Hand-over after the visit to the laboratory supplier

Their customers keep small samples, reagents and electronic parts that spoil in damp air. They want a stacked desiccator cabinet for the bench: three closed chambers one above another, at room pressure, each with its own door and its own drying agent. Opening one must not let damp into the others.

What they need:
- 3,000 stacks a year.
- At most 260 mm wide, 240 mm deep and 600 mm high over everything, doors shut, and at most 3.2 kg without samples.
- Each chamber takes two of the loose shelves they already sell, 211 × 178 × 2 mm. Vials 40 mm tall must stand on every level. With the shelves out, a 140 mm bottle must fit.
- 3 kg of samples in the stack, all of it in one chamber if need be, and up to 2 kg on one shelf, left there for months. The loaded stack is moved as one piece.
- Samples, and the state of the drying agent, can be seen with the doors shut.
- Each chamber's drying agent takes up at least 1.5 g of water. Users renew it themselves, without tools. No cobalt chloride.
- A door opens with one hand and no more than 20 N. It swings at least 120 degrees whatever its neighbours are doing, and a shelf then slides straight out.
- A shut door stays shut by itself and grips a strip of paper anywhere round its edge.
- Store and transport at -30 to +60 °C.
- No metal anywhere, since reagent vapours corrode it.

The maker is a plastics moulder. Its largest press takes pieces up to about 300 mm long, and assembly is by hand.

The designer's answer:

**What the loads really are**

The samples weigh little: 30 N on one floor, 20 N on one shelf. But they stay for months, and clear plastics crack slowly under steady stress. For polycarbonate I keep lasting stress below about 14 MPa. The other lasting load is the door seal. It must be soft enough for a finger to close, yet pressed everywhere. Everything else is brief: a finger on the handle, a door swung too far, the stack being carried.

**Three boxes instead of one tall one**

A single shell with two partitions would be some 540 mm tall, and the press stops at 300 mm. Boxes cemented from flat sheet would need no large mould, but each has several seams that can leak and must be made by hand, 9,000 times a year. So I mould one seamless box, open at the front, and stack three.

The shelf fixes the plan: the chamber is 211.5 mm wide at the back and 180 mm deep. It is 162 mm high there, and shelf ribs on the side walls divide the height roughly in thirds. The tightest level, above the upper shelf, leaves 48 mm.

Polycarbonate is clear and tough. Glass has twice its density and breaks; acrylic is as clear but chips more easily at hooks and thin ears. The walls are 3 mm. Taken as a beam between the side walls, the floor sees 30 × 214 / 4 = 1,600 N·mm on a section modulus of 180 × 3² / 6 = 270 mm³, or 6 MPa. At 2 mm this becomes 13 MPa, too near the limit. At 4 mm the three shells, each of 0.17 m², gain 0.6 kg and the stack reaches 3.3 kg, over its target.

Each box has four lugs on top that enter blind sockets under the next, 3 mm deep, with 0.2 mm a side for cement. Lifting by the top box puts about 50 N on four lugs. On the long faces alone that is 50 / (4 × 156 mm²) = 0.08 MPa. No socket pierces a chamber.

**A hinge that does not scrub the seal**

The seal is a closed sponge frame on the door, 5 mm thick and squeezed 1.6 mm against the flat front rim. Beside the hinge, it sits only about 5 mm from the axis, so it touches the rim while the door is still 1.6 / 5 = 0.32 rad, or 18 degrees, open. With the axis 10 mm in front of the rim, the sponge would then slide 3 mm sideways, nearly its whole 3.4 mm lap. I put the axis in the plane of the rim, 114.2 mm from the centreline, where the sponge lands almost face-on. The price is width: the hinge eyes stand out past the side wall.

The door's edge lies in front of this axis, so it moves away from the left wall as soon as it opens. Doors of neighbouring chambers are 5.5 mm apart in height, at their hinge ears.

**Keeping the door flat**

The sponge gives 14 kPa at 25% squeeze. Over 760 mm of length and 2.9 mm of flat land, that is 31 N, or 0.04 N/mm. A plain 2.8 mm plate would bow about 3.5 mm along its top edge, even with half its height counted as a beam (157 mm⁴). That is more than the squeeze. Two raised ribs round the border, 2.2 mm thick and 11.8 mm high, bring the edge, with 13 mm of plate beside it, to about 1,760 mm⁴ and 0.3 mm. The border is cut away where the latch hooks swing, and short braces on the back bridge those gaps.

**A latch without magnets or metal springs**

Magnets are ruled out with the metal. A plain snap bump holds a door but does not draw it in. I use a paddle that is handle and latch in one. Two hooks reach behind rounded keepers in the left wall, and their ramps pull the door onto the sponge. At rest the load line passes 12.5 × sin 7° = 1.5 mm beyond the pivot, so the sponge's push keeps the paddle shut.

If the paddle flopped in while the door was open, its hooks would strike the keepers from the front. Two leaves on the door therefore hold it out, at 45 degrees, until the door is home. They bend 1.25 mm over 16.9 mm, a strain of 1.5 × 1.7 × 1.25 / 16.9² = 1.1%, and only in passing. Shut, they are slack and cannot creep.

**Pivots that go in by hand**

Every pivot is the same PA6 pin, 4 mm thick, four to a door. A split tail snaps into a pair of ears on the door, and the solid end turns in the body or the paddle. Trunnions moulded on the door would mean springing polycarbonate apart. Half the seal's push falls on two pins, about 8 N each, or 0.6 MPa in shear.

**Drying agent**

Orange silica gel is free of cobalt chloride and darkens as it fills. It is bought as 2 to 5 mm grains. At a cautious 8% uptake, 23 g takes 1.8 g of water. It sits in a loose polypropylene jar, 44.4 mm high with its lid, which passes under the lower shelf. The soft LDPE lid snaps on, lifts off by thumb, and lets vapour through 1.2 mm holes.

**How the pieces are made**

- Body, door and paddle are injection moulded. The body's core leaves through the mouth, so the chamber widens forward at 0.5 degrees and has no inward flange. Slides form lugs, sockets and keepers. The sprue is in the back wall, 330 mm or 110 wall thicknesses from the furthest corner.
- The door is gated on its latch edge to keep the window clean; core pins form its ear holes. The paddle is open at the back, with two slides for hooks and pin holes.
- The gasket is die-cut in one stroke from self-adhesive silicone sponge, so it has no joint.
- Pins, jar and lid are small mouldings; the lid strips off its core.

The door also has a small ribbed holder and a row of shallow round marks, which carry no load.

**Order of assembly**

Fill a jar, snap on its lid and set it in the body. Stick the gasket to the door. Set the door between the body's eyes and push its two pins outward until they snap. Add the open paddle and its pins. Try the latch with a paper strip. Cement three chambers together.

**Check against the brief**

- Size: met. 235 mm wide over hinge eyes and hooks, 215 mm deep over the paddle, 538.5 mm high, against 260, 240 and 600 mm.
- Mass: met, about 2.7 kg against 3.2 kg. Per chamber: shell 0.17 m² × 3 mm × 1.2 g/cm³ = 0.61 kg, door plate 0.13 kg, the rest about 0.16 kg.
- Shelves, vials, bottle: height met, with 48 mm at the tightest level against 40, and 162 mm without shelves against 140. The shelf's 0.5 mm of side play at the back can vanish in tolerances, so its fit isn't shown; the chamber's width must be set from measured shelves before the mould is cut. The door's braces reach 7.6 mm into the chamber beside the left wall, clear of the shelves.
- Sample load: met by calculation except on a shelf's front corner, with 6 MPa in the floor against 14. With all of it in the top chamber, each lug of the lowest box carries 12 N about 14 mm from the side wall, which bends the top wall by 170 / 39 = 4 MPa. A shelf rib sees 1.3 MPa under a spread load, even if taken as thin everywhere as at its front end; 20 N on one front corner must spread over 20 × 5.5 × 6 / (1.2² × 14) = 33 mm of rib to stay below 14 MPa. That is to be tested, and the rib thickened if it fails.
- Moving the loaded stack: met by calculation for a straight lift, 0.08 MPa in cement that bears several; jolts are to be tested.
- Visibility: met; the jar is slightly milky but shows the colour.
- Water uptake, renewal, no cobalt: met, 1.8 g against 1.5 g.
- Opening: missed for one hand, force to be tested; I estimate 5 to 14 N at the tip. With its centre of mass about 95 mm behind the front edge, an empty stack starts to tip at 27 × 95 / 446 = 6 N on the top handle, so that door may need a second hand on the cabinet. The pull could also bring the stack down on the user, and a thumb shutting the door tips it backward from 27 × 105 / 446 = 6 N. So a plastic catch on the bench, released by hand, must keep the lowest box from sliding and hold its front and back edges down with 20 × 446 / 200 = 45 N each, not counting the stack's weight, clear of the lowest door and within the 25 mm of depth still free. The model below does not have this catch yet, and the cabinet must not go into production without it.
- Swing: met, 204 degrees against 120, clear of the neighbours; a shelf passes from 90.
- Staying shut: to be tested. The last few degrees may need a firm thumb, and the hooks' lead-in on the keepers needs a trial.
- Paper strip: to be tested. Play and bending should leave 0.9 to 1.4 mm of squeeze, least along the top and bottom toward the latch. There is no hard stop behind the sponge.
- Temperature: to be tested. Polypropylene turns brittle in the cold, so a dropped jar may crack; if it does, it needs an impact grade.
- No metal: met. Some solvents and strong acids attack polycarbonate or PA6, though, so the users' reagents are to be tested on both.
- Damp from a neighbour: met, no opening joins the chambers.
- Making: met, by hand; the largest piece, the body, is 232 mm long against 300, and 9,000 a year are 36 a working day.

Two weak spots remain. The open stop has a short lever: I estimate that 29 N at the door's free edge bends a pin, and a stack held by the catch cannot turn on the bench first. Before release, the stop must move outward or the pins grow thicker. And 30 N set on top of the cabinet may use up 0.8 mm of the 1 mm between hood and door, and more if left there, so the hood must be stiffened.

design.py (build123d, millimetres) builds the pieces and their assembly, and ends with product, the parts list, where each made piece names the folder of its shop programs. Its other words: bodies: what moves as one, the first standing still; joins: how the copies of a body hold; joints: a tree, each at 0 in the pose drawn; after: joints that move first; holds_by: the pair that keeps a setting, or hand, or load; stops: copies that meet at the end of a range; followers: pushed along until they touch; order: each copy with the way it comes from, and how far; show: about six seconds of the product at work; limbs: a latch, tab or flap that bends as part of its piece; carries: the load of its use; yearly: how many are made in a year; spec: the ratings, loads, sizes and flows of such a product.

FILE: design.py
"""Desiccator cabinet: three clear chambers cemented into a stack, each with a sealed door and a jar of silica gel."""
from math import atan2, cos, degrees, hypot, radians, tan

from build123d import *


# Body: x = 0 in the middle of the chamber, y = 0 at the front of the hood, z = 0 under the runners
CHAMBERS, PITCH = 3, 178.5
ROOM_W, ROOM_D, ROOM_H = 211.5, 180, 162  # at the back wall; takes the 211 x 178 x 2 shelf
WALL, DRAFT, CORNER_R, EDGE_R, GATE_D = 3, 0.5, 2.5, 0.5, 5
MOUTH_Y, MID_Z = 19, 89.5  # sealing rim, middle of the chamber
SLOPE = tan(radians(DRAFT))
MOUTH_W, MOUTH_H = ROOM_W + 2 * ROOM_D * SLOPE, ROOM_H + 2 * ROOM_D * SLOPE
DEPTH, SIDE_X, TOP_Z = MOUTH_Y + ROOM_D + WALL, MOUTH_W / 2 + WALL, MID_Z + MOUTH_H / 2 + WALL
FLOOR = Location((0, MOUTH_Y, MID_Z - MOUTH_H / 2), (DRAFT, 0, 0))
RUNNER_T, HOOD_X, HOOD_T, COLLAR = 2.2, -113.5, 2, 2.5
RIB_Y, RIB_HEIGHTS, RIB_W, RIB_T = 22, (62, 118), 5.5, 4.3  # shelf ribs, at the back wall
LUG_X, LUG_YS, LUG_W, LUG_L, LUG_H, LUG_FIN = 92.5, (36, 173), 12, 26, 3, 1.7
SOCKET_WALL, SOCKET_LEDGE, CEMENT = 1.9, 1, 0.3
# The hinge's axis lies beside the seal and in its plane, so that the gasket lands face-on and a shelf passes the open door.
# For this its eyes stand out past the side wall, and the hood stands off the shell
HINGE_X, HINGE_Y, EYE_R = 114.2, MOUTH_Y, 3.8
HINGE = (HINGE_X, HINGE_Y)
FOOT_X, FOOT_R = 99.5, 5
NOTCH_FROM, NOTCH_TO, NOTCH_DEPTH = 23, 52, 1.5
KEEPER_R, WINDOW_H = 1.2, 7  # the round that the hook bears on
KEEPER_X, KEEPER_Y = HOOD_X + KEEPER_R, 5.3

# Door and gasket: x and y as on the body, z = 0 at mid-height
DOOR_W, DOOR_H, DOOR_T, DOOR_R = 221.5, 172, 2.8, 3  # laps the mouth by 3.4 all round
DOOR_OPEN = 204  # folded back until its edge meets the side wall
GASKET_W, GASKET_T, GASKET_R, SQUEEZE = 5, 5, 6, 1.6  # play and the give of door and hood take back 0.2 to 0.7 of the squeeze
DOOR_BACK = MOUTH_Y - GASKET_T + SQUEEZE
DOOR_FACE = DOOR_BACK - DOOR_T
SEAL_W, SEAL_H, SEAL_R = DOOR_W - 2 * GASKET_W, DOOR_H - 2 * GASKET_W, 4  # the gasket's opening
LIP_DEPTH, LIP_PLAY = 3, 0.6  # the lip locates the gasket and stays out of the chamber
BRACE_Z, BRACE_L, BRACE_T, BRACE_DEPTH = 54, 40, 2, 8
FRAME_W, FRAME_H, FRAME_Y, FRAME_R, BORDER_T, RELIEF_Y = 204, 160, 1, 6, 2.2, 5
EAR_R, EAR_SPAN, EAR_REACH, KNUCKLE_T, EAR_T, CLIP_T = 3.4, 13, 28, 4.5, 3, 2  # each pin sits in a pair of ears
POST_T, THRUST = 3.5, 0.5
HOLDER_X, HOLDER_Z, HOLDER_W, HOLDER_H, HOLDER_T, HOLDER_D = 68, 72, 14, 7, 1.5, 3
MARK_D, MARK_PITCH, MARK_DEPTH = 7, 46, 0.2

# Paddle: origin on its pivot, at mid-height
PIVOT_X, PIVOT_Y = -107, -6
PADDLE_H, SHOULDER_X, TIP_X, SHOULDER_R, TIP_R = 98, 34.5, 54.5, 6, 25
KNUCKLE_R, SKIRT_END, PADDLE_BACK = 6.5, -3, 10
PADDLE_T, PADDLE_RIM, PADDLE_DRAFT, CROSS_Z, CROSS_T, TIE_X = 2.5, 3, 1, 29.5, 1.8, 4
FIELD, FIELD_DEPTH = [(15, 7), (20, 12), (20, 24), (38, 24), (46, 0)], 0.6  # upper half of the sunk thumb field
HOOK_Z, LATCH_EAR_Z = (PADDLE_H - PADDLE_RIM) / 2, PADDLE_H / 2 - PADDLE_RIM - 0.5
PAST_CENTRE, LATCH_OPEN, HOOK_END, HOOK_R = 7, 45, 19, 0.6
HOOK_ANGLE = degrees(atan2(KEEPER_Y - PIVOT_Y, KEEPER_X - PIVOT_X)) + PAST_CENTRE
HOOK_FACE = hypot(KEEPER_X - PIVOT_X, KEEPER_Y - PIVOT_Y) * cos(radians(PAST_CENTRE)) + KEEPER_R
RAMP = [(0, -3.6), (0, -0.7), (0.6, 0.3), (2, 1), (3.4, 1)]  # from throat to toe: rise from the hook's face, and across its load line
HEEL, SHANK_X = (-1, 18), -2.5

# Detent: cams on the paddle's cross ribs bend two leaves of the door aside. They hold the paddle out, with 4 N or more at the
# thumb field, until the door is home and the hooks are behind the keepers. Shut, they are slack and resist the first lift
LEAF_X, LEAF_T, LEAF_W, LEAF_L, LEAF_ROOM = 18.5, 1.7, 20, 17.5, 6  # LEAF_X from the pivot
CAM = [(20, 22), (19, 40), (19, 52), (18, 56)]  # by radius and angle: nose, ramp, dwell and tip

# Snap-in pivot pin
PIN_D, JOURNAL_L, PLAY, SEAT_D = 4, 2.5, 0.2, 4.1
BARB, BARB_L, HEAD_D, HEAD_T, PRONG_L, PRONG_W, SLOT_W = 0.35, 2, 5.4, 1.2, 10, 2.6, 1.6
PIVOTS = ((*HINGE, DOOR_H / 2 + THRUST), (PIVOT_X, PIVOT_Y, LATCH_EAR_Z))  # axis and outer ear of hinge and latch
FOOT_TOP = MID_Z - DOOR_H / 2 - THRUST  # carries the door

# Jar, lid and gel
JAR_X, JAR_Y = 46, 70
JAR_D, JAR_H, JAR_T, JAR_R, GEL_H = 38, 43.5, 1.1, 2, 31
BEAD_D, BEAD_DROP, LID_CATCH, LID_PLAY = 39.8, 1.2, 0.45, 0.1
GATE_FLAT = 0.5  # depth of a flat on the jar's bead, which keeps the gate's vestige clear of the lid
RELEASE = tan(radians(35))  # both beads are ramped: the lid strips off its core, and a thumb lifts it off the jar
LID_D, LID_H, LID_T = 41.9, 5.5, 0.9
VENT_D, VENT_RINGS = 1.2, ((5, 6), (10, 12), (15, 18))  # radius and count

UP, DOWN, FRONT, BACK = (0, 0, 1), (0, 0, -1), (0, -1, 0), (0, 1, 0)


def facing(way, y, z=0):
    """A sketch plane that faces one way, with x to the right."""
    return Plane(origin=(0, y, z), x_dir=(1, 0, 0), z_dir=way)


def span(x0, x1, y0, y1, mode=Mode.ADD):
    """A rectangle between its edges."""
    with Locations(((x0 + x1) / 2, (y0 + y1) / 2)):
        Rectangle(abs(x1 - x0), abs(y1 - y0), mode=mode)


def polar(radius, angle, centre=(0, 0)):
    """A point in plan, by its distance and direction from a centre."""
    return Vector(radius, 0).rotate(Axis.Z, angle) + centre


def make_body():
    root = TOP_Z - WALL + 1  # lugs and sockets start within the sloping top and floor
    with BuildPart() as lug:
        with BuildSketch(Plane.XY.offset(root)):
            Rectangle(LUG_W, LUG_L)
        extrude(amount=PITCH + LUG_H - root, taper=DRAFT)
        chamfer(lug.edges().group_by(Axis.Z)[-1].filter_by(Axis.X), 1.5)
        with BuildSketch(facing(DOWN, 0, PITCH + LUG_H)):  # three slots, open upward
            with Locations((0, 2 * LUG_FIN)), GridLocations((LUG_W - LUG_FIN) / 3, 0, 3, 1):
                Rectangle((LUG_W - 4 * LUG_FIN) / 3, LUG_L)
        extrude(amount=PITCH + LUG_H - TOP_Z, taper=DRAFT, mode=Mode.SUBTRACT)
    with BuildPart() as socket:  # the lug below bears on its ledge
        height = 2 * MID_Z - root
        with BuildSketch(facing(DOWN, 0, height)):
            RectangleRounded(LUG_W + 2 * SOCKET_WALL, LUG_L + 2 * SOCKET_WALL, SOCKET_WALL)
        extrude(amount=height, taper=DRAFT)
        for grow, depth in ((CEMENT, LUG_H), (-2 * SOCKET_LEDGE, height)):
            with BuildSketch():
                Rectangle(LUG_W + grow, LUG_L + grow)
            extrude(amount=depth, taper=DRAFT, mode=Mode.SUBTRACT)
    with BuildPart() as hood:  # hood and foot, which run out into the hinge's eyes
        with BuildSketch(facing(FRONT, MOUTH_Y)):
            span(HOOD_X, HINGE_X + 2 * EYE_R, 0, PITCH)
            span(HOOD_X + HOOD_T, HINGE_X + 2 * EYE_R, 0, PITCH - HOOD_T, Mode.SUBTRACT)
            span(FOOT_X, HINGE_X + 2 * EYE_R, 0, FOOT_TOP)
        extrude(amount=MOUTH_Y, taper=DRAFT)
        with BuildSketch(facing(BACK, MOUTH_Y)):
            for bottom, top in ((0, FOOT_TOP), (PITCH - HOOD_T, PITCH)):
                span(SIDE_X - 1, HINGE_X + 2 * EYE_R, -bottom, -top)
        extrude(amount=EYE_R, taper=DRAFT)
        with BuildSketch() as plan:
            Polygon((HOOD_X, 0), (SIDE_X, 0), polar(EYE_R, -25, HINGE), polar(EYE_R, 90, HINGE), (HOOD_X, HINGE_Y + EYE_R), align=None)
            fillet(plan.vertices().group_by(Axis.Y)[0].sort_by(Axis.X)[-1], FOOT_R)
            with Locations(HINGE):
                Circle(EYE_R)
        extrude(amount=PITCH, mode=Mode.INTERSECT)
    with BuildPart() as body:
        # Shell, with the collar that widens the sealing rim and carries the hood
        with BuildSketch(facing(BACK, MOUTH_Y, TOP_Z / 2 - CORNER_R)):
            RectangleRounded(2 * SIDE_X, TOP_Z + 2 * CORNER_R, CORNER_R)
        extrude(amount=DEPTH - MOUTH_Y, taper=DRAFT)
        split(bisect_by=Plane.XY)
        fillet(body.edges().group_by(Axis.Y)[-1].sort_by(Axis.Z)[0], CORNER_R)
        with BuildSketch(facing(BACK, DEPTH, MID_Z)):  # gate mark
            Circle(GATE_D / 2)
        extrude(amount=0.3)
        with BuildSketch(facing(BACK, MOUTH_Y)):
            span(HOOD_X, SIDE_X, 0, -PITCH)
        extrude(amount=COLLAR, taper=DRAFT)
        fillet(body.faces(Select.LAST).sort_by(Axis.Y)[-1].edges().sort_by(Axis.Z)[-1], HOOD_T)
        with BuildSketch(facing(BACK, MOUTH_Y, MID_Z)):
            RectangleRounded(MOUTH_W, MOUTH_H, CORNER_R)
        extrude(amount=ROOM_D, taper=DRAFT, mode=Mode.SUBTRACT)
        # The chamber's back corners, and the edge of its mouth
        fillet(body.faces(Select.LAST).sort_by(Axis.Y)[-1].edges() + body.faces().sort_by(Axis.Y)[0].inner_wires()[0].edges(), EDGE_R)
        # Underside, hollow between the runners. The collar stays as a sill, which props the floor's edge on the bench or the hood below
        with BuildSketch(Plane(FLOOR).offset(-WALL - height)):
            with Locations((0, COLLAR)):
                Trapezoid(2 * (SIDE_X - RUNNER_T), DEPTH, 90 - DRAFT, align=(Align.CENTER, Align.MIN))
        extrude(amount=height, taper=1, mode=Mode.SUBTRACT)
        add(hood.part)
        with Locations((*HINGE, MID_Z)):
            Cylinder((PIN_D + PLAY) / 2, 2 * MID_Z, mode=Mode.SUBTRACT)
        for side in (1, -1):
            # Notch for the paddle's arm
            with BuildSketch(Plane.XY.offset(MID_Z + side * (NOTCH_FROM + NOTCH_TO) / 2)):
                Polygon((HOOD_X, 0), (HOOD_X + HOOD_T, 0), (HOOD_X + HOOD_T, NOTCH_DEPTH + 2.5), (HOOD_X + 0.7, NOTCH_DEPTH), (HOOD_X, NOTCH_DEPTH), align=None)
            extrude(amount=(NOTCH_TO - NOTCH_FROM) / 2, both=True, mode=Mode.SUBTRACT)
            with BuildSketch(Plane.XY.offset(MID_Z + side * HOOK_Z)):
                span(HOOD_X, HOOD_X + HOOD_T, KEEPER_Y, DOOR_FACE)
                with Locations((KEEPER_X, KEEPER_Y)):
                    Circle(KEEPER_R, mode=Mode.SUBTRACT)
            extrude(amount=WINDOW_H / 2, both=True, mode=Mode.SUBTRACT)
            # Shelf ribs: they thin toward the mouth for the core's draft
            for z in RIB_HEIGHTS:
                for y in (RIB_Y, DEPTH - WALL):
                    taper = (DEPTH - WALL - y) * SLOPE
                    with BuildSketch(facing(FRONT, y, z)):
                        span(side * (ROOM_W / 2 - RIB_W + taper), side * (ROOM_W / 2 + 1 + taper), taper - RIB_T / 2, RIB_T / 2 - taper)
                loft(ruled=True)
        # Stacking lugs and their sockets
        with Locations(*[(side * LUG_X, y) for side in (1, -1) for y in LUG_YS]):
            add(lug.part)
            add(socket.part)
    return body.part


def make_door():
    edge = DOOR_W / 2
    stop_x = PIVOT_X + Vector(HEEL).rotate(Axis.Z, -LATCH_OPEN).X
    rest_x, rest_y = PIVOT_X + EAR_REACH, PIVOT_Y - KNUCKLE_R + PADDLE_T
    with BuildPart() as half:
        # Ears of hinge and latch: the outer one bears the pin's load, the inner one takes its barbs. The outer hinge ear keeps
        # the door off the foot, and the shut paddle rests on the outer latch ear
        for way, down in ((FRONT, -1), (BACK, 1)):
            with BuildSketch(facing(way, HINGE_Y, DOOR_H / 2 + THRUST)):
                for start, end in ((0, KNUCKLE_T), (EAR_SPAN - CLIP_T, EAR_SPAN)):
                    span(edge - 2, HINGE_X + 2 * EAR_R, down * start, down * end)
            extrude(amount=HINGE_Y - RELIEF_Y, taper=DRAFT)
        with BuildSketch(facing(FRONT, DOOR_FACE, LATCH_EAR_Z)):
            span(PIVOT_X - EAR_R - 0.2, rest_x, 0, -EAR_T)
            span(PIVOT_X - EAR_R - 0.2, PIVOT_X + 2 * EAR_R, CLIP_T - EAR_SPAN, -EAR_SPAN)
        extrude(amount=DOOR_FACE - rest_y, taper=DRAFT)
        with BuildSketch():
            Polygon((edge - 1, RELIEF_Y), polar(EAR_R, -30, HINGE), polar(EAR_R, 180, HINGE), (edge - 0.1, DOOR_BACK), (edge - DOOR_R, DOOR_BACK), align=None)
            Polygon((-edge, PIVOT_Y), (PIVOT_X, PIVOT_Y), (PIVOT_X, PIVOT_Y - EAR_R), (rest_x - EAR_R, rest_y), (rest_x, rest_y),
                    (rest_x, DOOR_FACE), (-edge, DOOR_FACE), align=None)
            with Locations(HINGE, (PIVOT_X, PIVOT_Y)):
                Circle(EAR_R)
        extrude(amount=DOOR_H, mode=Mode.INTERSECT)
        with BuildSketch(facing(FRONT, DOOR_FACE)):  # stop for the heel of the open paddle
            span(stop_x, stop_x + POST_T, LATCH_EAR_Z - EAR_T / 2, NOTCH_TO)
        extrude(amount=DOOR_FACE - RELIEF_Y, taper=DRAFT)
        with BuildSketch(facing(FRONT, DOOR_FACE, CROSS_Z)):  # leaf of the detent
            span(PIVOT_X + LEAF_X, PIVOT_X + LEAF_X + LEAF_T, -LEAF_W / 2, LEAF_W / 2)
        extrude(amount=LEAF_L, taper=DRAFT)
        fillet(half.faces(Select.LAST).sort_by(Axis.Y)[0].edges().filter_by(Axis.Z), LEAF_T / 3)
        # Brace on the lip, which bridges the gap for the hook; it stands out less from the wall than the shelf ribs do
        with BuildSketch(facing(BACK, DOOR_BACK + LIP_DEPTH, BRACE_Z)):
            with Locations(((LIP_PLAY + BORDER_T - SEAL_W) / 2, 0)):
                Rectangle(BRACE_T, BRACE_L)
        extrude(amount=BRACE_DEPTH, taper=DRAFT)
    with BuildPart() as door:
        with BuildSketch(facing(FRONT, DOOR_BACK)):
            RectangleRounded(DOOR_W, DOOR_H, DOOR_R)
        extrude(amount=DOOR_T)
        # Stepped border, which keeps the door flat on the gasket: an edge and a frame on the face, a low lip at the back
        for width, height, radius, y, end, out, back in (
                (DOOR_W, DOOR_H, DOOR_R, DOOR_FACE, FRAME_Y, FRONT, BACK), (FRAME_W, FRAME_H, FRAME_R, DOOR_FACE, FRAME_Y, FRONT, BACK),
                (SEAL_W - LIP_PLAY, SEAL_H - LIP_PLAY, SEAL_R, DOOR_BACK, DOOR_BACK + LIP_DEPTH, BACK, FRONT)):
            with BuildSketch(facing(out, y)):
                RectangleRounded(width, height, radius)
            extrude(amount=abs(end - y), taper=DRAFT)
            with BuildSketch(facing(back, end)):
                RectangleRounded(width - 2 * BORDER_T, height - 2 * BORDER_T, radius - BORDER_T)
            extrude(amount=abs(end - y), taper=DRAFT, mode=Mode.SUBTRACT)
        # The border is lower under the paddle, and open where the hooks swing
        with BuildSketch(facing(BACK, FRAME_Y)):
            span(-DOOR_W, rest_x, -NOTCH_TO - 1, NOTCH_TO + 1)
        extrude(amount=RELIEF_Y - FRAME_Y, taper=1, mode=Mode.SUBTRACT)
        with BuildSketch(facing(BACK, RELIEF_Y)):
            for side in (1, -1):
                span(-DOOR_W, rest_x, side * (LATCH_EAR_Z - EAR_T / 2), side * NOTCH_TO)
        extrude(amount=DOOR_FACE - RELIEF_Y, taper=1, mode=Mode.SUBTRACT)
        add(half.part)
        mirror(half.part, about=Plane.XY)
        fillet(door.edges().filter_by(Axis.Z).filter_by(lambda root: abs(root.length - LEAF_W) < 0.01), LEAF_T / 2)  # roots of the leaves
        with Locations(*[(x, y) for x, y, _ in PIVOTS]):
            Hole(SEAT_D / 2)
        with BuildSketch(facing(FRONT, DOOR_BACK + HOLDER_D, HOLDER_Z)):
            with Locations((HOLDER_X, 0)):
                with GridLocations(HOLDER_W / 2, 0, 3, 1):
                    Rectangle(HOLDER_T, HOLDER_H)
                with Locations((0, -HOLDER_H / 3)):
                    Circle(HOLDER_H / 3)
        extrude(amount=HOLDER_D)
        with BuildSketch(facing(FRONT, DOOR_BACK, HOLDER_Z)):
            with GridLocations(MARK_PITCH, 0, 5, 1):
                Circle(MARK_D / 2)
        extrude(amount=MARK_DEPTH, mode=Mode.SUBTRACT)
    return door.part


def make_gasket():
    """Self-adhesive extra-soft sponge, 14 kPa at 25% squeeze, drawn at its free thickness."""
    with BuildPart() as gasket:
        with BuildSketch():
            RectangleRounded(DOOR_W, DOOR_H, GASKET_R)
            RectangleRounded(SEAL_W, SEAL_H, SEAL_R, mode=Mode.SUBTRACT)
        extrude(amount=GASKET_T)
    return gasket.part


def paddle_outline(inset=0):
    """The paddle seen from the front, run out past the knuckle."""
    half = PADDLE_H / 2
    with BuildSketch() as outline:
        Polygon((-HOOK_END, -half), (SHOULDER_X, -half), (TIP_X, 0), (SHOULDER_X, half), (-HOOK_END, half), align=None)
        fillet(outline.vertices().group_by(Axis.X)[-1], TIP_R)
        fillet(outline.vertices().group_by(Axis.X)[1], SHOULDER_R)
        if inset:
            offset(amount=-inset)
    return outline.sketch


def make_paddle():
    inside = PADDLE_T - KNUCKLE_R
    with BuildPart() as ribs:  # cross ribs with the detent's cams, and the rib that ties them
        with BuildSketch(facing(BACK, inside)):
            span(TIE_X, TIP_X, -CROSS_Z - CROSS_T / 2, CROSS_Z + CROSS_T / 2)
            span(TIE_X + CROSS_T, TIP_X, -CROSS_Z + CROSS_T / 2, CROSS_Z - CROSS_T / 2, Mode.SUBTRACT)
            add(paddle_outline(PADDLE_RIM / 2), mode=Mode.INTERSECT)
        extrude(amount=HOOK_END - inside, taper=DRAFT)
        with BuildSketch():
            cam = [polar(*point) for point in CAM]
            span(0, TIP_X, inside, PADDLE_BACK)
            Polygon((cam[1].X, 0), (LEAF_X + LEAF_ROOM, 0), (LEAF_X + LEAF_ROOM + 1, PADDLE_BACK), (cam[1].X, PADDLE_BACK), align=None, mode=Mode.SUBTRACT)
            Polygon((cam[-1].X - 1, 0), (cam[0].X + 0.1, 0), *cam, align=None)
        extrude(amount=PADDLE_H, both=True, mode=Mode.INTERSECT)
    with BuildPart() as paddle:
        # Tray, open at the back
        for inset, floor, radius, mode in ((0, -KNUCKLE_R, PADDLE_RIM / 2, Mode.ADD), (PADDLE_RIM, inside, HOOK_R, Mode.SUBTRACT)):
            with BuildSketch(facing(FRONT, HOOK_END)):
                add(paddle_outline(inset))
            extrude(amount=HOOK_END - floor, taper=PADDLE_DRAFT, mode=mode)
            fillet(paddle.faces(Select.LAST).sort_by(Axis.Y)[0].edges(), radius)
        # Knuckles, and the hooks on the upper and lower rim: a ramp that draws the door in, then a flat that lies past centre
        with BuildSketch() as plan:
            ramp = [Vector(HOOK_FACE + rise, across).rotate(Axis.Z, HOOK_ANGLE) for rise, across in RAMP]
            Polygon((SHANK_X, 0), (sum(HEEL), 0), HEEL, *ramp[::-1], (SHANK_X, PADDLE_BACK + 1), align=None)
            Circle(KNUCKLE_R)
            span(0, TIP_X, -KNUCKLE_R, PADDLE_BACK)
            fillet(plan.vertices().filter_by(lambda v: v.X < -2 and v.Y > PADDLE_BACK), HOOK_R)
        extrude(amount=PADDLE_H, both=True, mode=Mode.INTERSECT)
        # Rounded ends of the two arms
        with BuildSketch():
            Circle(KNUCKLE_R)
            Circle(-inside, mode=Mode.SUBTRACT)
            span(-KNUCKLE_R, 0, -KNUCKLE_R, SKIRT_END, Mode.INTERSECT)
        extrude(amount=HOOK_Z, both=True)
        Box(KNUCKLE_R, 2 * KNUCKLE_R, 2 * NOTCH_FROM, align=(Align.MAX, Align.CENTER, Align.CENTER), mode=Mode.SUBTRACT)
        add(ribs.part)
        with BuildSketch(facing(BACK, -KNUCKLE_R)):
            Polygon(*[(x, -z) for x, z in FIELD], *FIELD[-2::-1], align=None)
        extrude(amount=FIELD_DEPTH, taper=30, mode=Mode.SUBTRACT)
        Cylinder((PIN_D + PLAY) / 2, PADDLE_H, mode=Mode.SUBTRACT)
    return paddle.part

def make_pin():
    """Pushed outward through both ears of the door, until the barbs of its split tail snap behind the inner one; pinched, it draws
    out again. The solid end is the journal. The origin is level with the outer ear's face."""
    barb, tail = CLIP_T - EAR_SPAN + 0.1, -EAR_SPAN - HEAD_T
    with BuildPart() as pin:
        with BuildSketch(Plane.XZ):
            span(0, PIN_D / 2, tail, JOURNAL_L)
            span(0, HEAD_D / 2, tail, -EAR_SPAN)
            Polygon((0, barb), (SEAT_D / 2 + BARB, barb), (SEAT_D / 2 + BARB, barb + 0.4), (PIN_D / 2, barb + BARB_L), (0, barb + BARB_L), align=None)
        revolve(axis=Axis.Z)
        chamfer(pin.edges().sort_by(Axis.Z)[-1], 0.3)
        with BuildSketch(Plane.XY.offset(tail)):
            Rectangle(HEAD_D + 1, HEAD_D + 1)
            Rectangle(HEAD_D + 1, PRONG_W, mode=Mode.SUBTRACT)
        extrude(amount=PRONG_L - SLOT_W, mode=Mode.SUBTRACT)
        with BuildSketch(Plane.XZ):
            with Locations((0, tail)):
                SlotOverall(2 * PRONG_L, SLOT_W, rotation=90)
        extrude(amount=PIN_D, both=True, mode=Mode.SUBTRACT)
    return pin.part


def jar_radius(z):
    return JAR_D / 2 + z * SLOPE

def make_jar():
    bead_z = JAR_H - BEAD_DROP
    neck_z = bead_z - (BEAD_D / 2 - jar_radius(bead_z)) / RELEASE
    with BuildPart() as jar:
        with BuildSketch(Plane.XZ) as section:
            Polygon((0, 0), (jar_radius(0), 0), (jar_radius(neck_z), neck_z), (BEAD_D / 2, bead_z), (jar_radius(JAR_H), JAR_H),
                    (jar_radius(JAR_H) - JAR_T, JAR_H), (jar_radius(JAR_T) - JAR_T, JAR_T), (0, JAR_T), align=None)
            for corner, radius in zip(section.vertices().filter_by(lambda v: v.X > 1).sort_by(Axis.Y), (JAR_R, JAR_R - JAR_T)):
                fillet(corner, radius)
        revolve(axis=Axis.Z)
        split(bisect_by=Plane.YZ.offset(BEAD_D / 2 - GATE_FLAT), keep=Keep.BOTTOM)  # flat for the gate
    return jar.part


def make_lid():
    """The origin is on the face that lies on the jar."""
    bore, crest, bottom = LID_D / 2 - LID_T, BEAD_D / 2 - LID_CATCH, LID_T - LID_H
    groove = (bore - BEAD_D / 2) / RELEASE - BEAD_DROP - LID_PLAY
    ledge = groove - (bore - crest) / RELEASE
    with BuildPart() as lid:
        with BuildSketch(Plane.XZ) as section:
            Polygon((0, 0), (bore, 0), (bore, groove), (crest, ledge), (crest, ledge - 0.5), (bore, bottom + 1),
                    (bore + 0.1, bottom), (LID_D / 2 + 0.1, bottom), (LID_D / 2, LID_T), (0, LID_T), align=None)
            fillet(section.vertices().group_by(Axis.Y)[-1].sort_by(Axis.X)[-1], LID_T)
        revolve(axis=Axis.Z)
        for radius, count in VENT_RINGS:
            with PolarLocations(radius, count):
                Hole(VENT_D / 2)
    return lid.part


def make_gel():
    with BuildPart() as gel:
        Cone(jar_radius(JAR_T) - JAR_T, jar_radius(JAR_T + GEL_H) - JAR_T, GEL_H, align=(Align.CENTER, Align.CENTER, Align.MIN))
        fillet(gel.edges().sort_by(Axis.Z)[0], 1)
    return gel.part


if __name__ == "__main__":
    body, door, gasket, paddle, pin = make_body(), make_door(), make_gasket(), make_paddle(), make_pin()
    jar, lid, gel = make_jar(), make_lid(), make_gel()
    levels = [Pos(0, 0, k * PITCH) for k in range(CHAMBERS)]
    middles = [level * Pos(0, 0, MID_Z) for level in levels]
    jar_places = [level * FLOOR * Pos(JAR_X, JAR_Y - MOUTH_Y) for level in levels]
    pin_places = [Pos(x, y) * Rot(flip, 0, 0) * Pos(0, 0, z) for x, y, z in PIVOTS for flip in (0, 180)]
    assembly = Compound(children=[
        *[level * body for level in levels],  # Body
        *[middle * door for middle in middles],  # Door
        *[middle * Location((0, DOOR_BACK, 0), (-90, 0, 0)) * gasket for middle in middles],  # Gasket
        *[middle * Pos(PIVOT_X, PIVOT_Y) * paddle for middle in middles],  # Paddle
        *[middle * place * pin for middle in middles for place in pin_places],  # Pivot pin
        *[place * jar for place in jar_places],  # Jar
        *[place * Pos(0, 0, JAR_T) * gel for place in jar_places],  # Silica gel
        *[place * Pos(0, 0, JAR_H) * lid for place in jar_places],  # Jar lid
    ])

UNITS = range(1, CHAMBERS + 1)
LEAVES = {"upper": CROSS_Z, "lower": -CROSS_Z}


def pins(n):
    """Upper and lower hinge pin, upper and lower latch pin of chamber n."""
    return [f"Pivot pin-{4 * (n - 1) + k}" for k in (1, 2, 3, 4)]


def on_axis(x, y, n):
    return [x, y, (n - 1) * PITCH + MID_Z]


def chamber_steps(n):
    return [
        {"put": [f"Body-{n}"]},
        {"group": f"jar {n}", "steps": [{"put": [f"Jar-{n}"]}, {"put": [f"Silica gel-{n}"], "from": UP, "travel": 50},  # poured
                                        {"put": [f"Jar lid-{n}"], "from": UP, "travel": 10}]},
        {"put": [f"@jar {n}"], "path": [[0, 0, 5], [0, -120, 0]]},
        {"group": f"door {n}", "steps": [{"put": [f"Door-{n}"]}, {"put": [f"Gasket-{n}"], "from": BACK, "travel": 10}]},
        {"put": [f"@door {n}"], "from": FRONT, "travel": 30},
        {"put": [pins(n)[0]], "path": [[0, 0, -30], [20, 0, 0]]},
        {"put": [pins(n)[1]], "path": [[0, 0, 30], [20, 0, 0]]},
        {"put": [f"Paddle-{n}"], "turn": {"at": on_axis(PIVOT_X, PIVOT_Y, n), "axis": DOWN, "angle": LATCH_OPEN - 10}, "from": FRONT, "travel": 40},
        {"put": [pins(n)[2]], "path": [[0, 0, -27], [-20, 0, 0]]},
        {"put": [pins(n)[3]], "path": [[0, 0, 27], [-20, 0, 0]]},
    ]


product = {
    "name": "Stacked desiccator cabinet",
    "yearly": 3000,
    "pieces": {
        "Body": {"folder": "body", "material": "PC", "finish": "clear"},
        "Door": {"folder": "door", "material": "PC", "finish": "clear"},
        "Gasket": {"folder": "gasket", "material": "foam", "finish": "#dcd6d4 plastic"},  # closed-cell silicone sponge
        "Paddle": {"folder": "paddle", "material": "PC", "finish": "clear"},
        "Pivot pin": {"folder": "pivot_pin", "material": "PA6", "finish": "clear"},  # natural PA6 is milky
        "Jar": {"folder": "jar", "material": "PP", "finish": "clear"},  # natural PP is slightly milky
        "Jar lid": {"folder": "jar_lid", "material": "LDPE", "finish": "#e4dcdd plastic"},
        "Silica gel": {"bought": "orange indicating silica gel, 2 to 5 mm grains", "material": "silica gel", "grams": 23,
                       "finish": "#dc7428 plastic"},  # glassy orange grains
    },
    "bodies": {"stack": [f"Body-{n}" for n in UNITS],
               **{f"door {n}": [f"Door-{n}", f"Gasket-{n}", *pins(n)] for n in UNITS},
               **{f"paddle {n}": [f"Paddle-{n}"] for n in UNITS}},
    "joins": [*[[f"Body-{n}", f"Body-{n - 1}", "glue"] for n in UNITS[1:]],
              *[[f"Gasket-{n}", f"Door-{n}", "glue"] for n in UNITS],  # by its adhesive back
              *[[copy, f"Door-{n}", "snap"] for n in UNITS for copy in pins(n)],
              *[[f"Jar lid-{n}", f"Jar-{n}", "snap"] for n in UNITS],
              *[[f"Silica gel-{n}", f"Jar-{n}", "rests"] for n in UNITS],  # loose grains that the lid keeps in
              *[[f"Jar-{n}", f"Body-{n}", "rests"] for n in UNITS]],
    "joints": [joint for n in UNITS for joint in (
        {"name": f"swing {n}", "type": "hinge", "on": "stack", "moves": f"door {n}", "at": on_axis(HINGE_X, HINGE_Y, n), "axis": UP,
         "range": [0, DOOR_OPEN], "after": {f"latch {n}": LATCH_OPEN}, "holds_by": [f"Paddle-{n}", f"Body-{n}"]},
        # The gasket's push, through door and pins, holds the hooks past centre; at their crest the door moves in 0.1
        {"name": f"latch {n}", "type": "hinge", "on": f"door {n}", "moves": f"paddle {n}", "at": on_axis(PIVOT_X, PIVOT_Y, n), "axis": DOWN,
         "range": [0, LATCH_OPEN], "holds_by": [f"Paddle-{n}", f"Body-{n}"]})],
    "limbs": [{"name": f"{end} leaf {n}", "of": f"Door-{n}", "at": [PIVOT_X + LEAF_X + LEAF_T / 2, DOOR_FACE, z], "axis": UP, "range": [0, 5],
               "box": [[PIVOT_X + LEAF_X - 1, PIVOT_Y, z - LEAF_W / 2 - 1], [PIVOT_X + LEAF_X + LEAF_T + 1, DOOR_FACE - LEAF_T / 2, z + LEAF_W / 2 + 1]]}
              for n in UNITS for end, z in LEAVES.items()],
    "followers": [{"joint": f"{end} leaf {n}", "between": [f"{end} leaf {n}", f"Paddle-{n}"], "toward": -1} for n in UNITS for end in LEAVES],
    "stops": [stop for n in UNITS for stop in (
        {"joint": f"swing {n}", "at": 0, "between": [f"Gasket-{n}", f"Body-{n}"]},  # a soft stop
        {"joint": f"swing {n}", "at": DOOR_OPEN, "between": [f"Door-{n}", f"Body-{n}"]},
        {"joint": f"latch {n}", "at": 0, "between": [f"Paddle-{n}", f"Door-{n}"]},
        {"joint": f"latch {n}", "at": LATCH_OPEN, "between": [f"Paddle-{n}", f"Door-{n}"]})],
    "order": [step for n in UNITS for step in ({"group": f"chamber {n}", "steps": chamber_steps(n)},
                                               {"put": [f"@chamber {n}"], "from": UP, "travel": 20})],
    "show": [{"move": {f"latch {n}": LATCH_OPEN for n in UNITS}, "seconds": 0.8},
             {"move": {f"swing {n}": 40 + 30 * n for n in UNITS}, "seconds": 2.2},
             {"move": {f"swing {n}": 0 for n in UNITS}, "seconds": 2.2},
             {"move": {f"latch {n}": 0 for n in UNITS}, "seconds": 0.8}],
    "carries": [{"on": [f"Body-{CHAMBERS}"], "newtons": 30}],  # the 3 kg may be spread over all floors and shelves
    "spec": {"size": [221, 214, 540], "grams": 2700,
             "loads": [{"on": "Body-1", "newtons": 30, "way": DOWN, "at": [0, MOUTH_Y + ROOM_D / 2, FLOOR.position.Z + ROOM_D / 2 * SLOPE]},
                       {"joint": "latch 1", "newtons": 50}],
             # Water vapour that diffuses through the lid to the gel
             "flows": [{"of": "air", "bar": 0, "in": [JAR_X, JAR_Y, MID_Z], "out": [JAR_X, JAR_Y, FLOOR.position.Z + (GEL_H + JAR_H) / 2]}]},
}
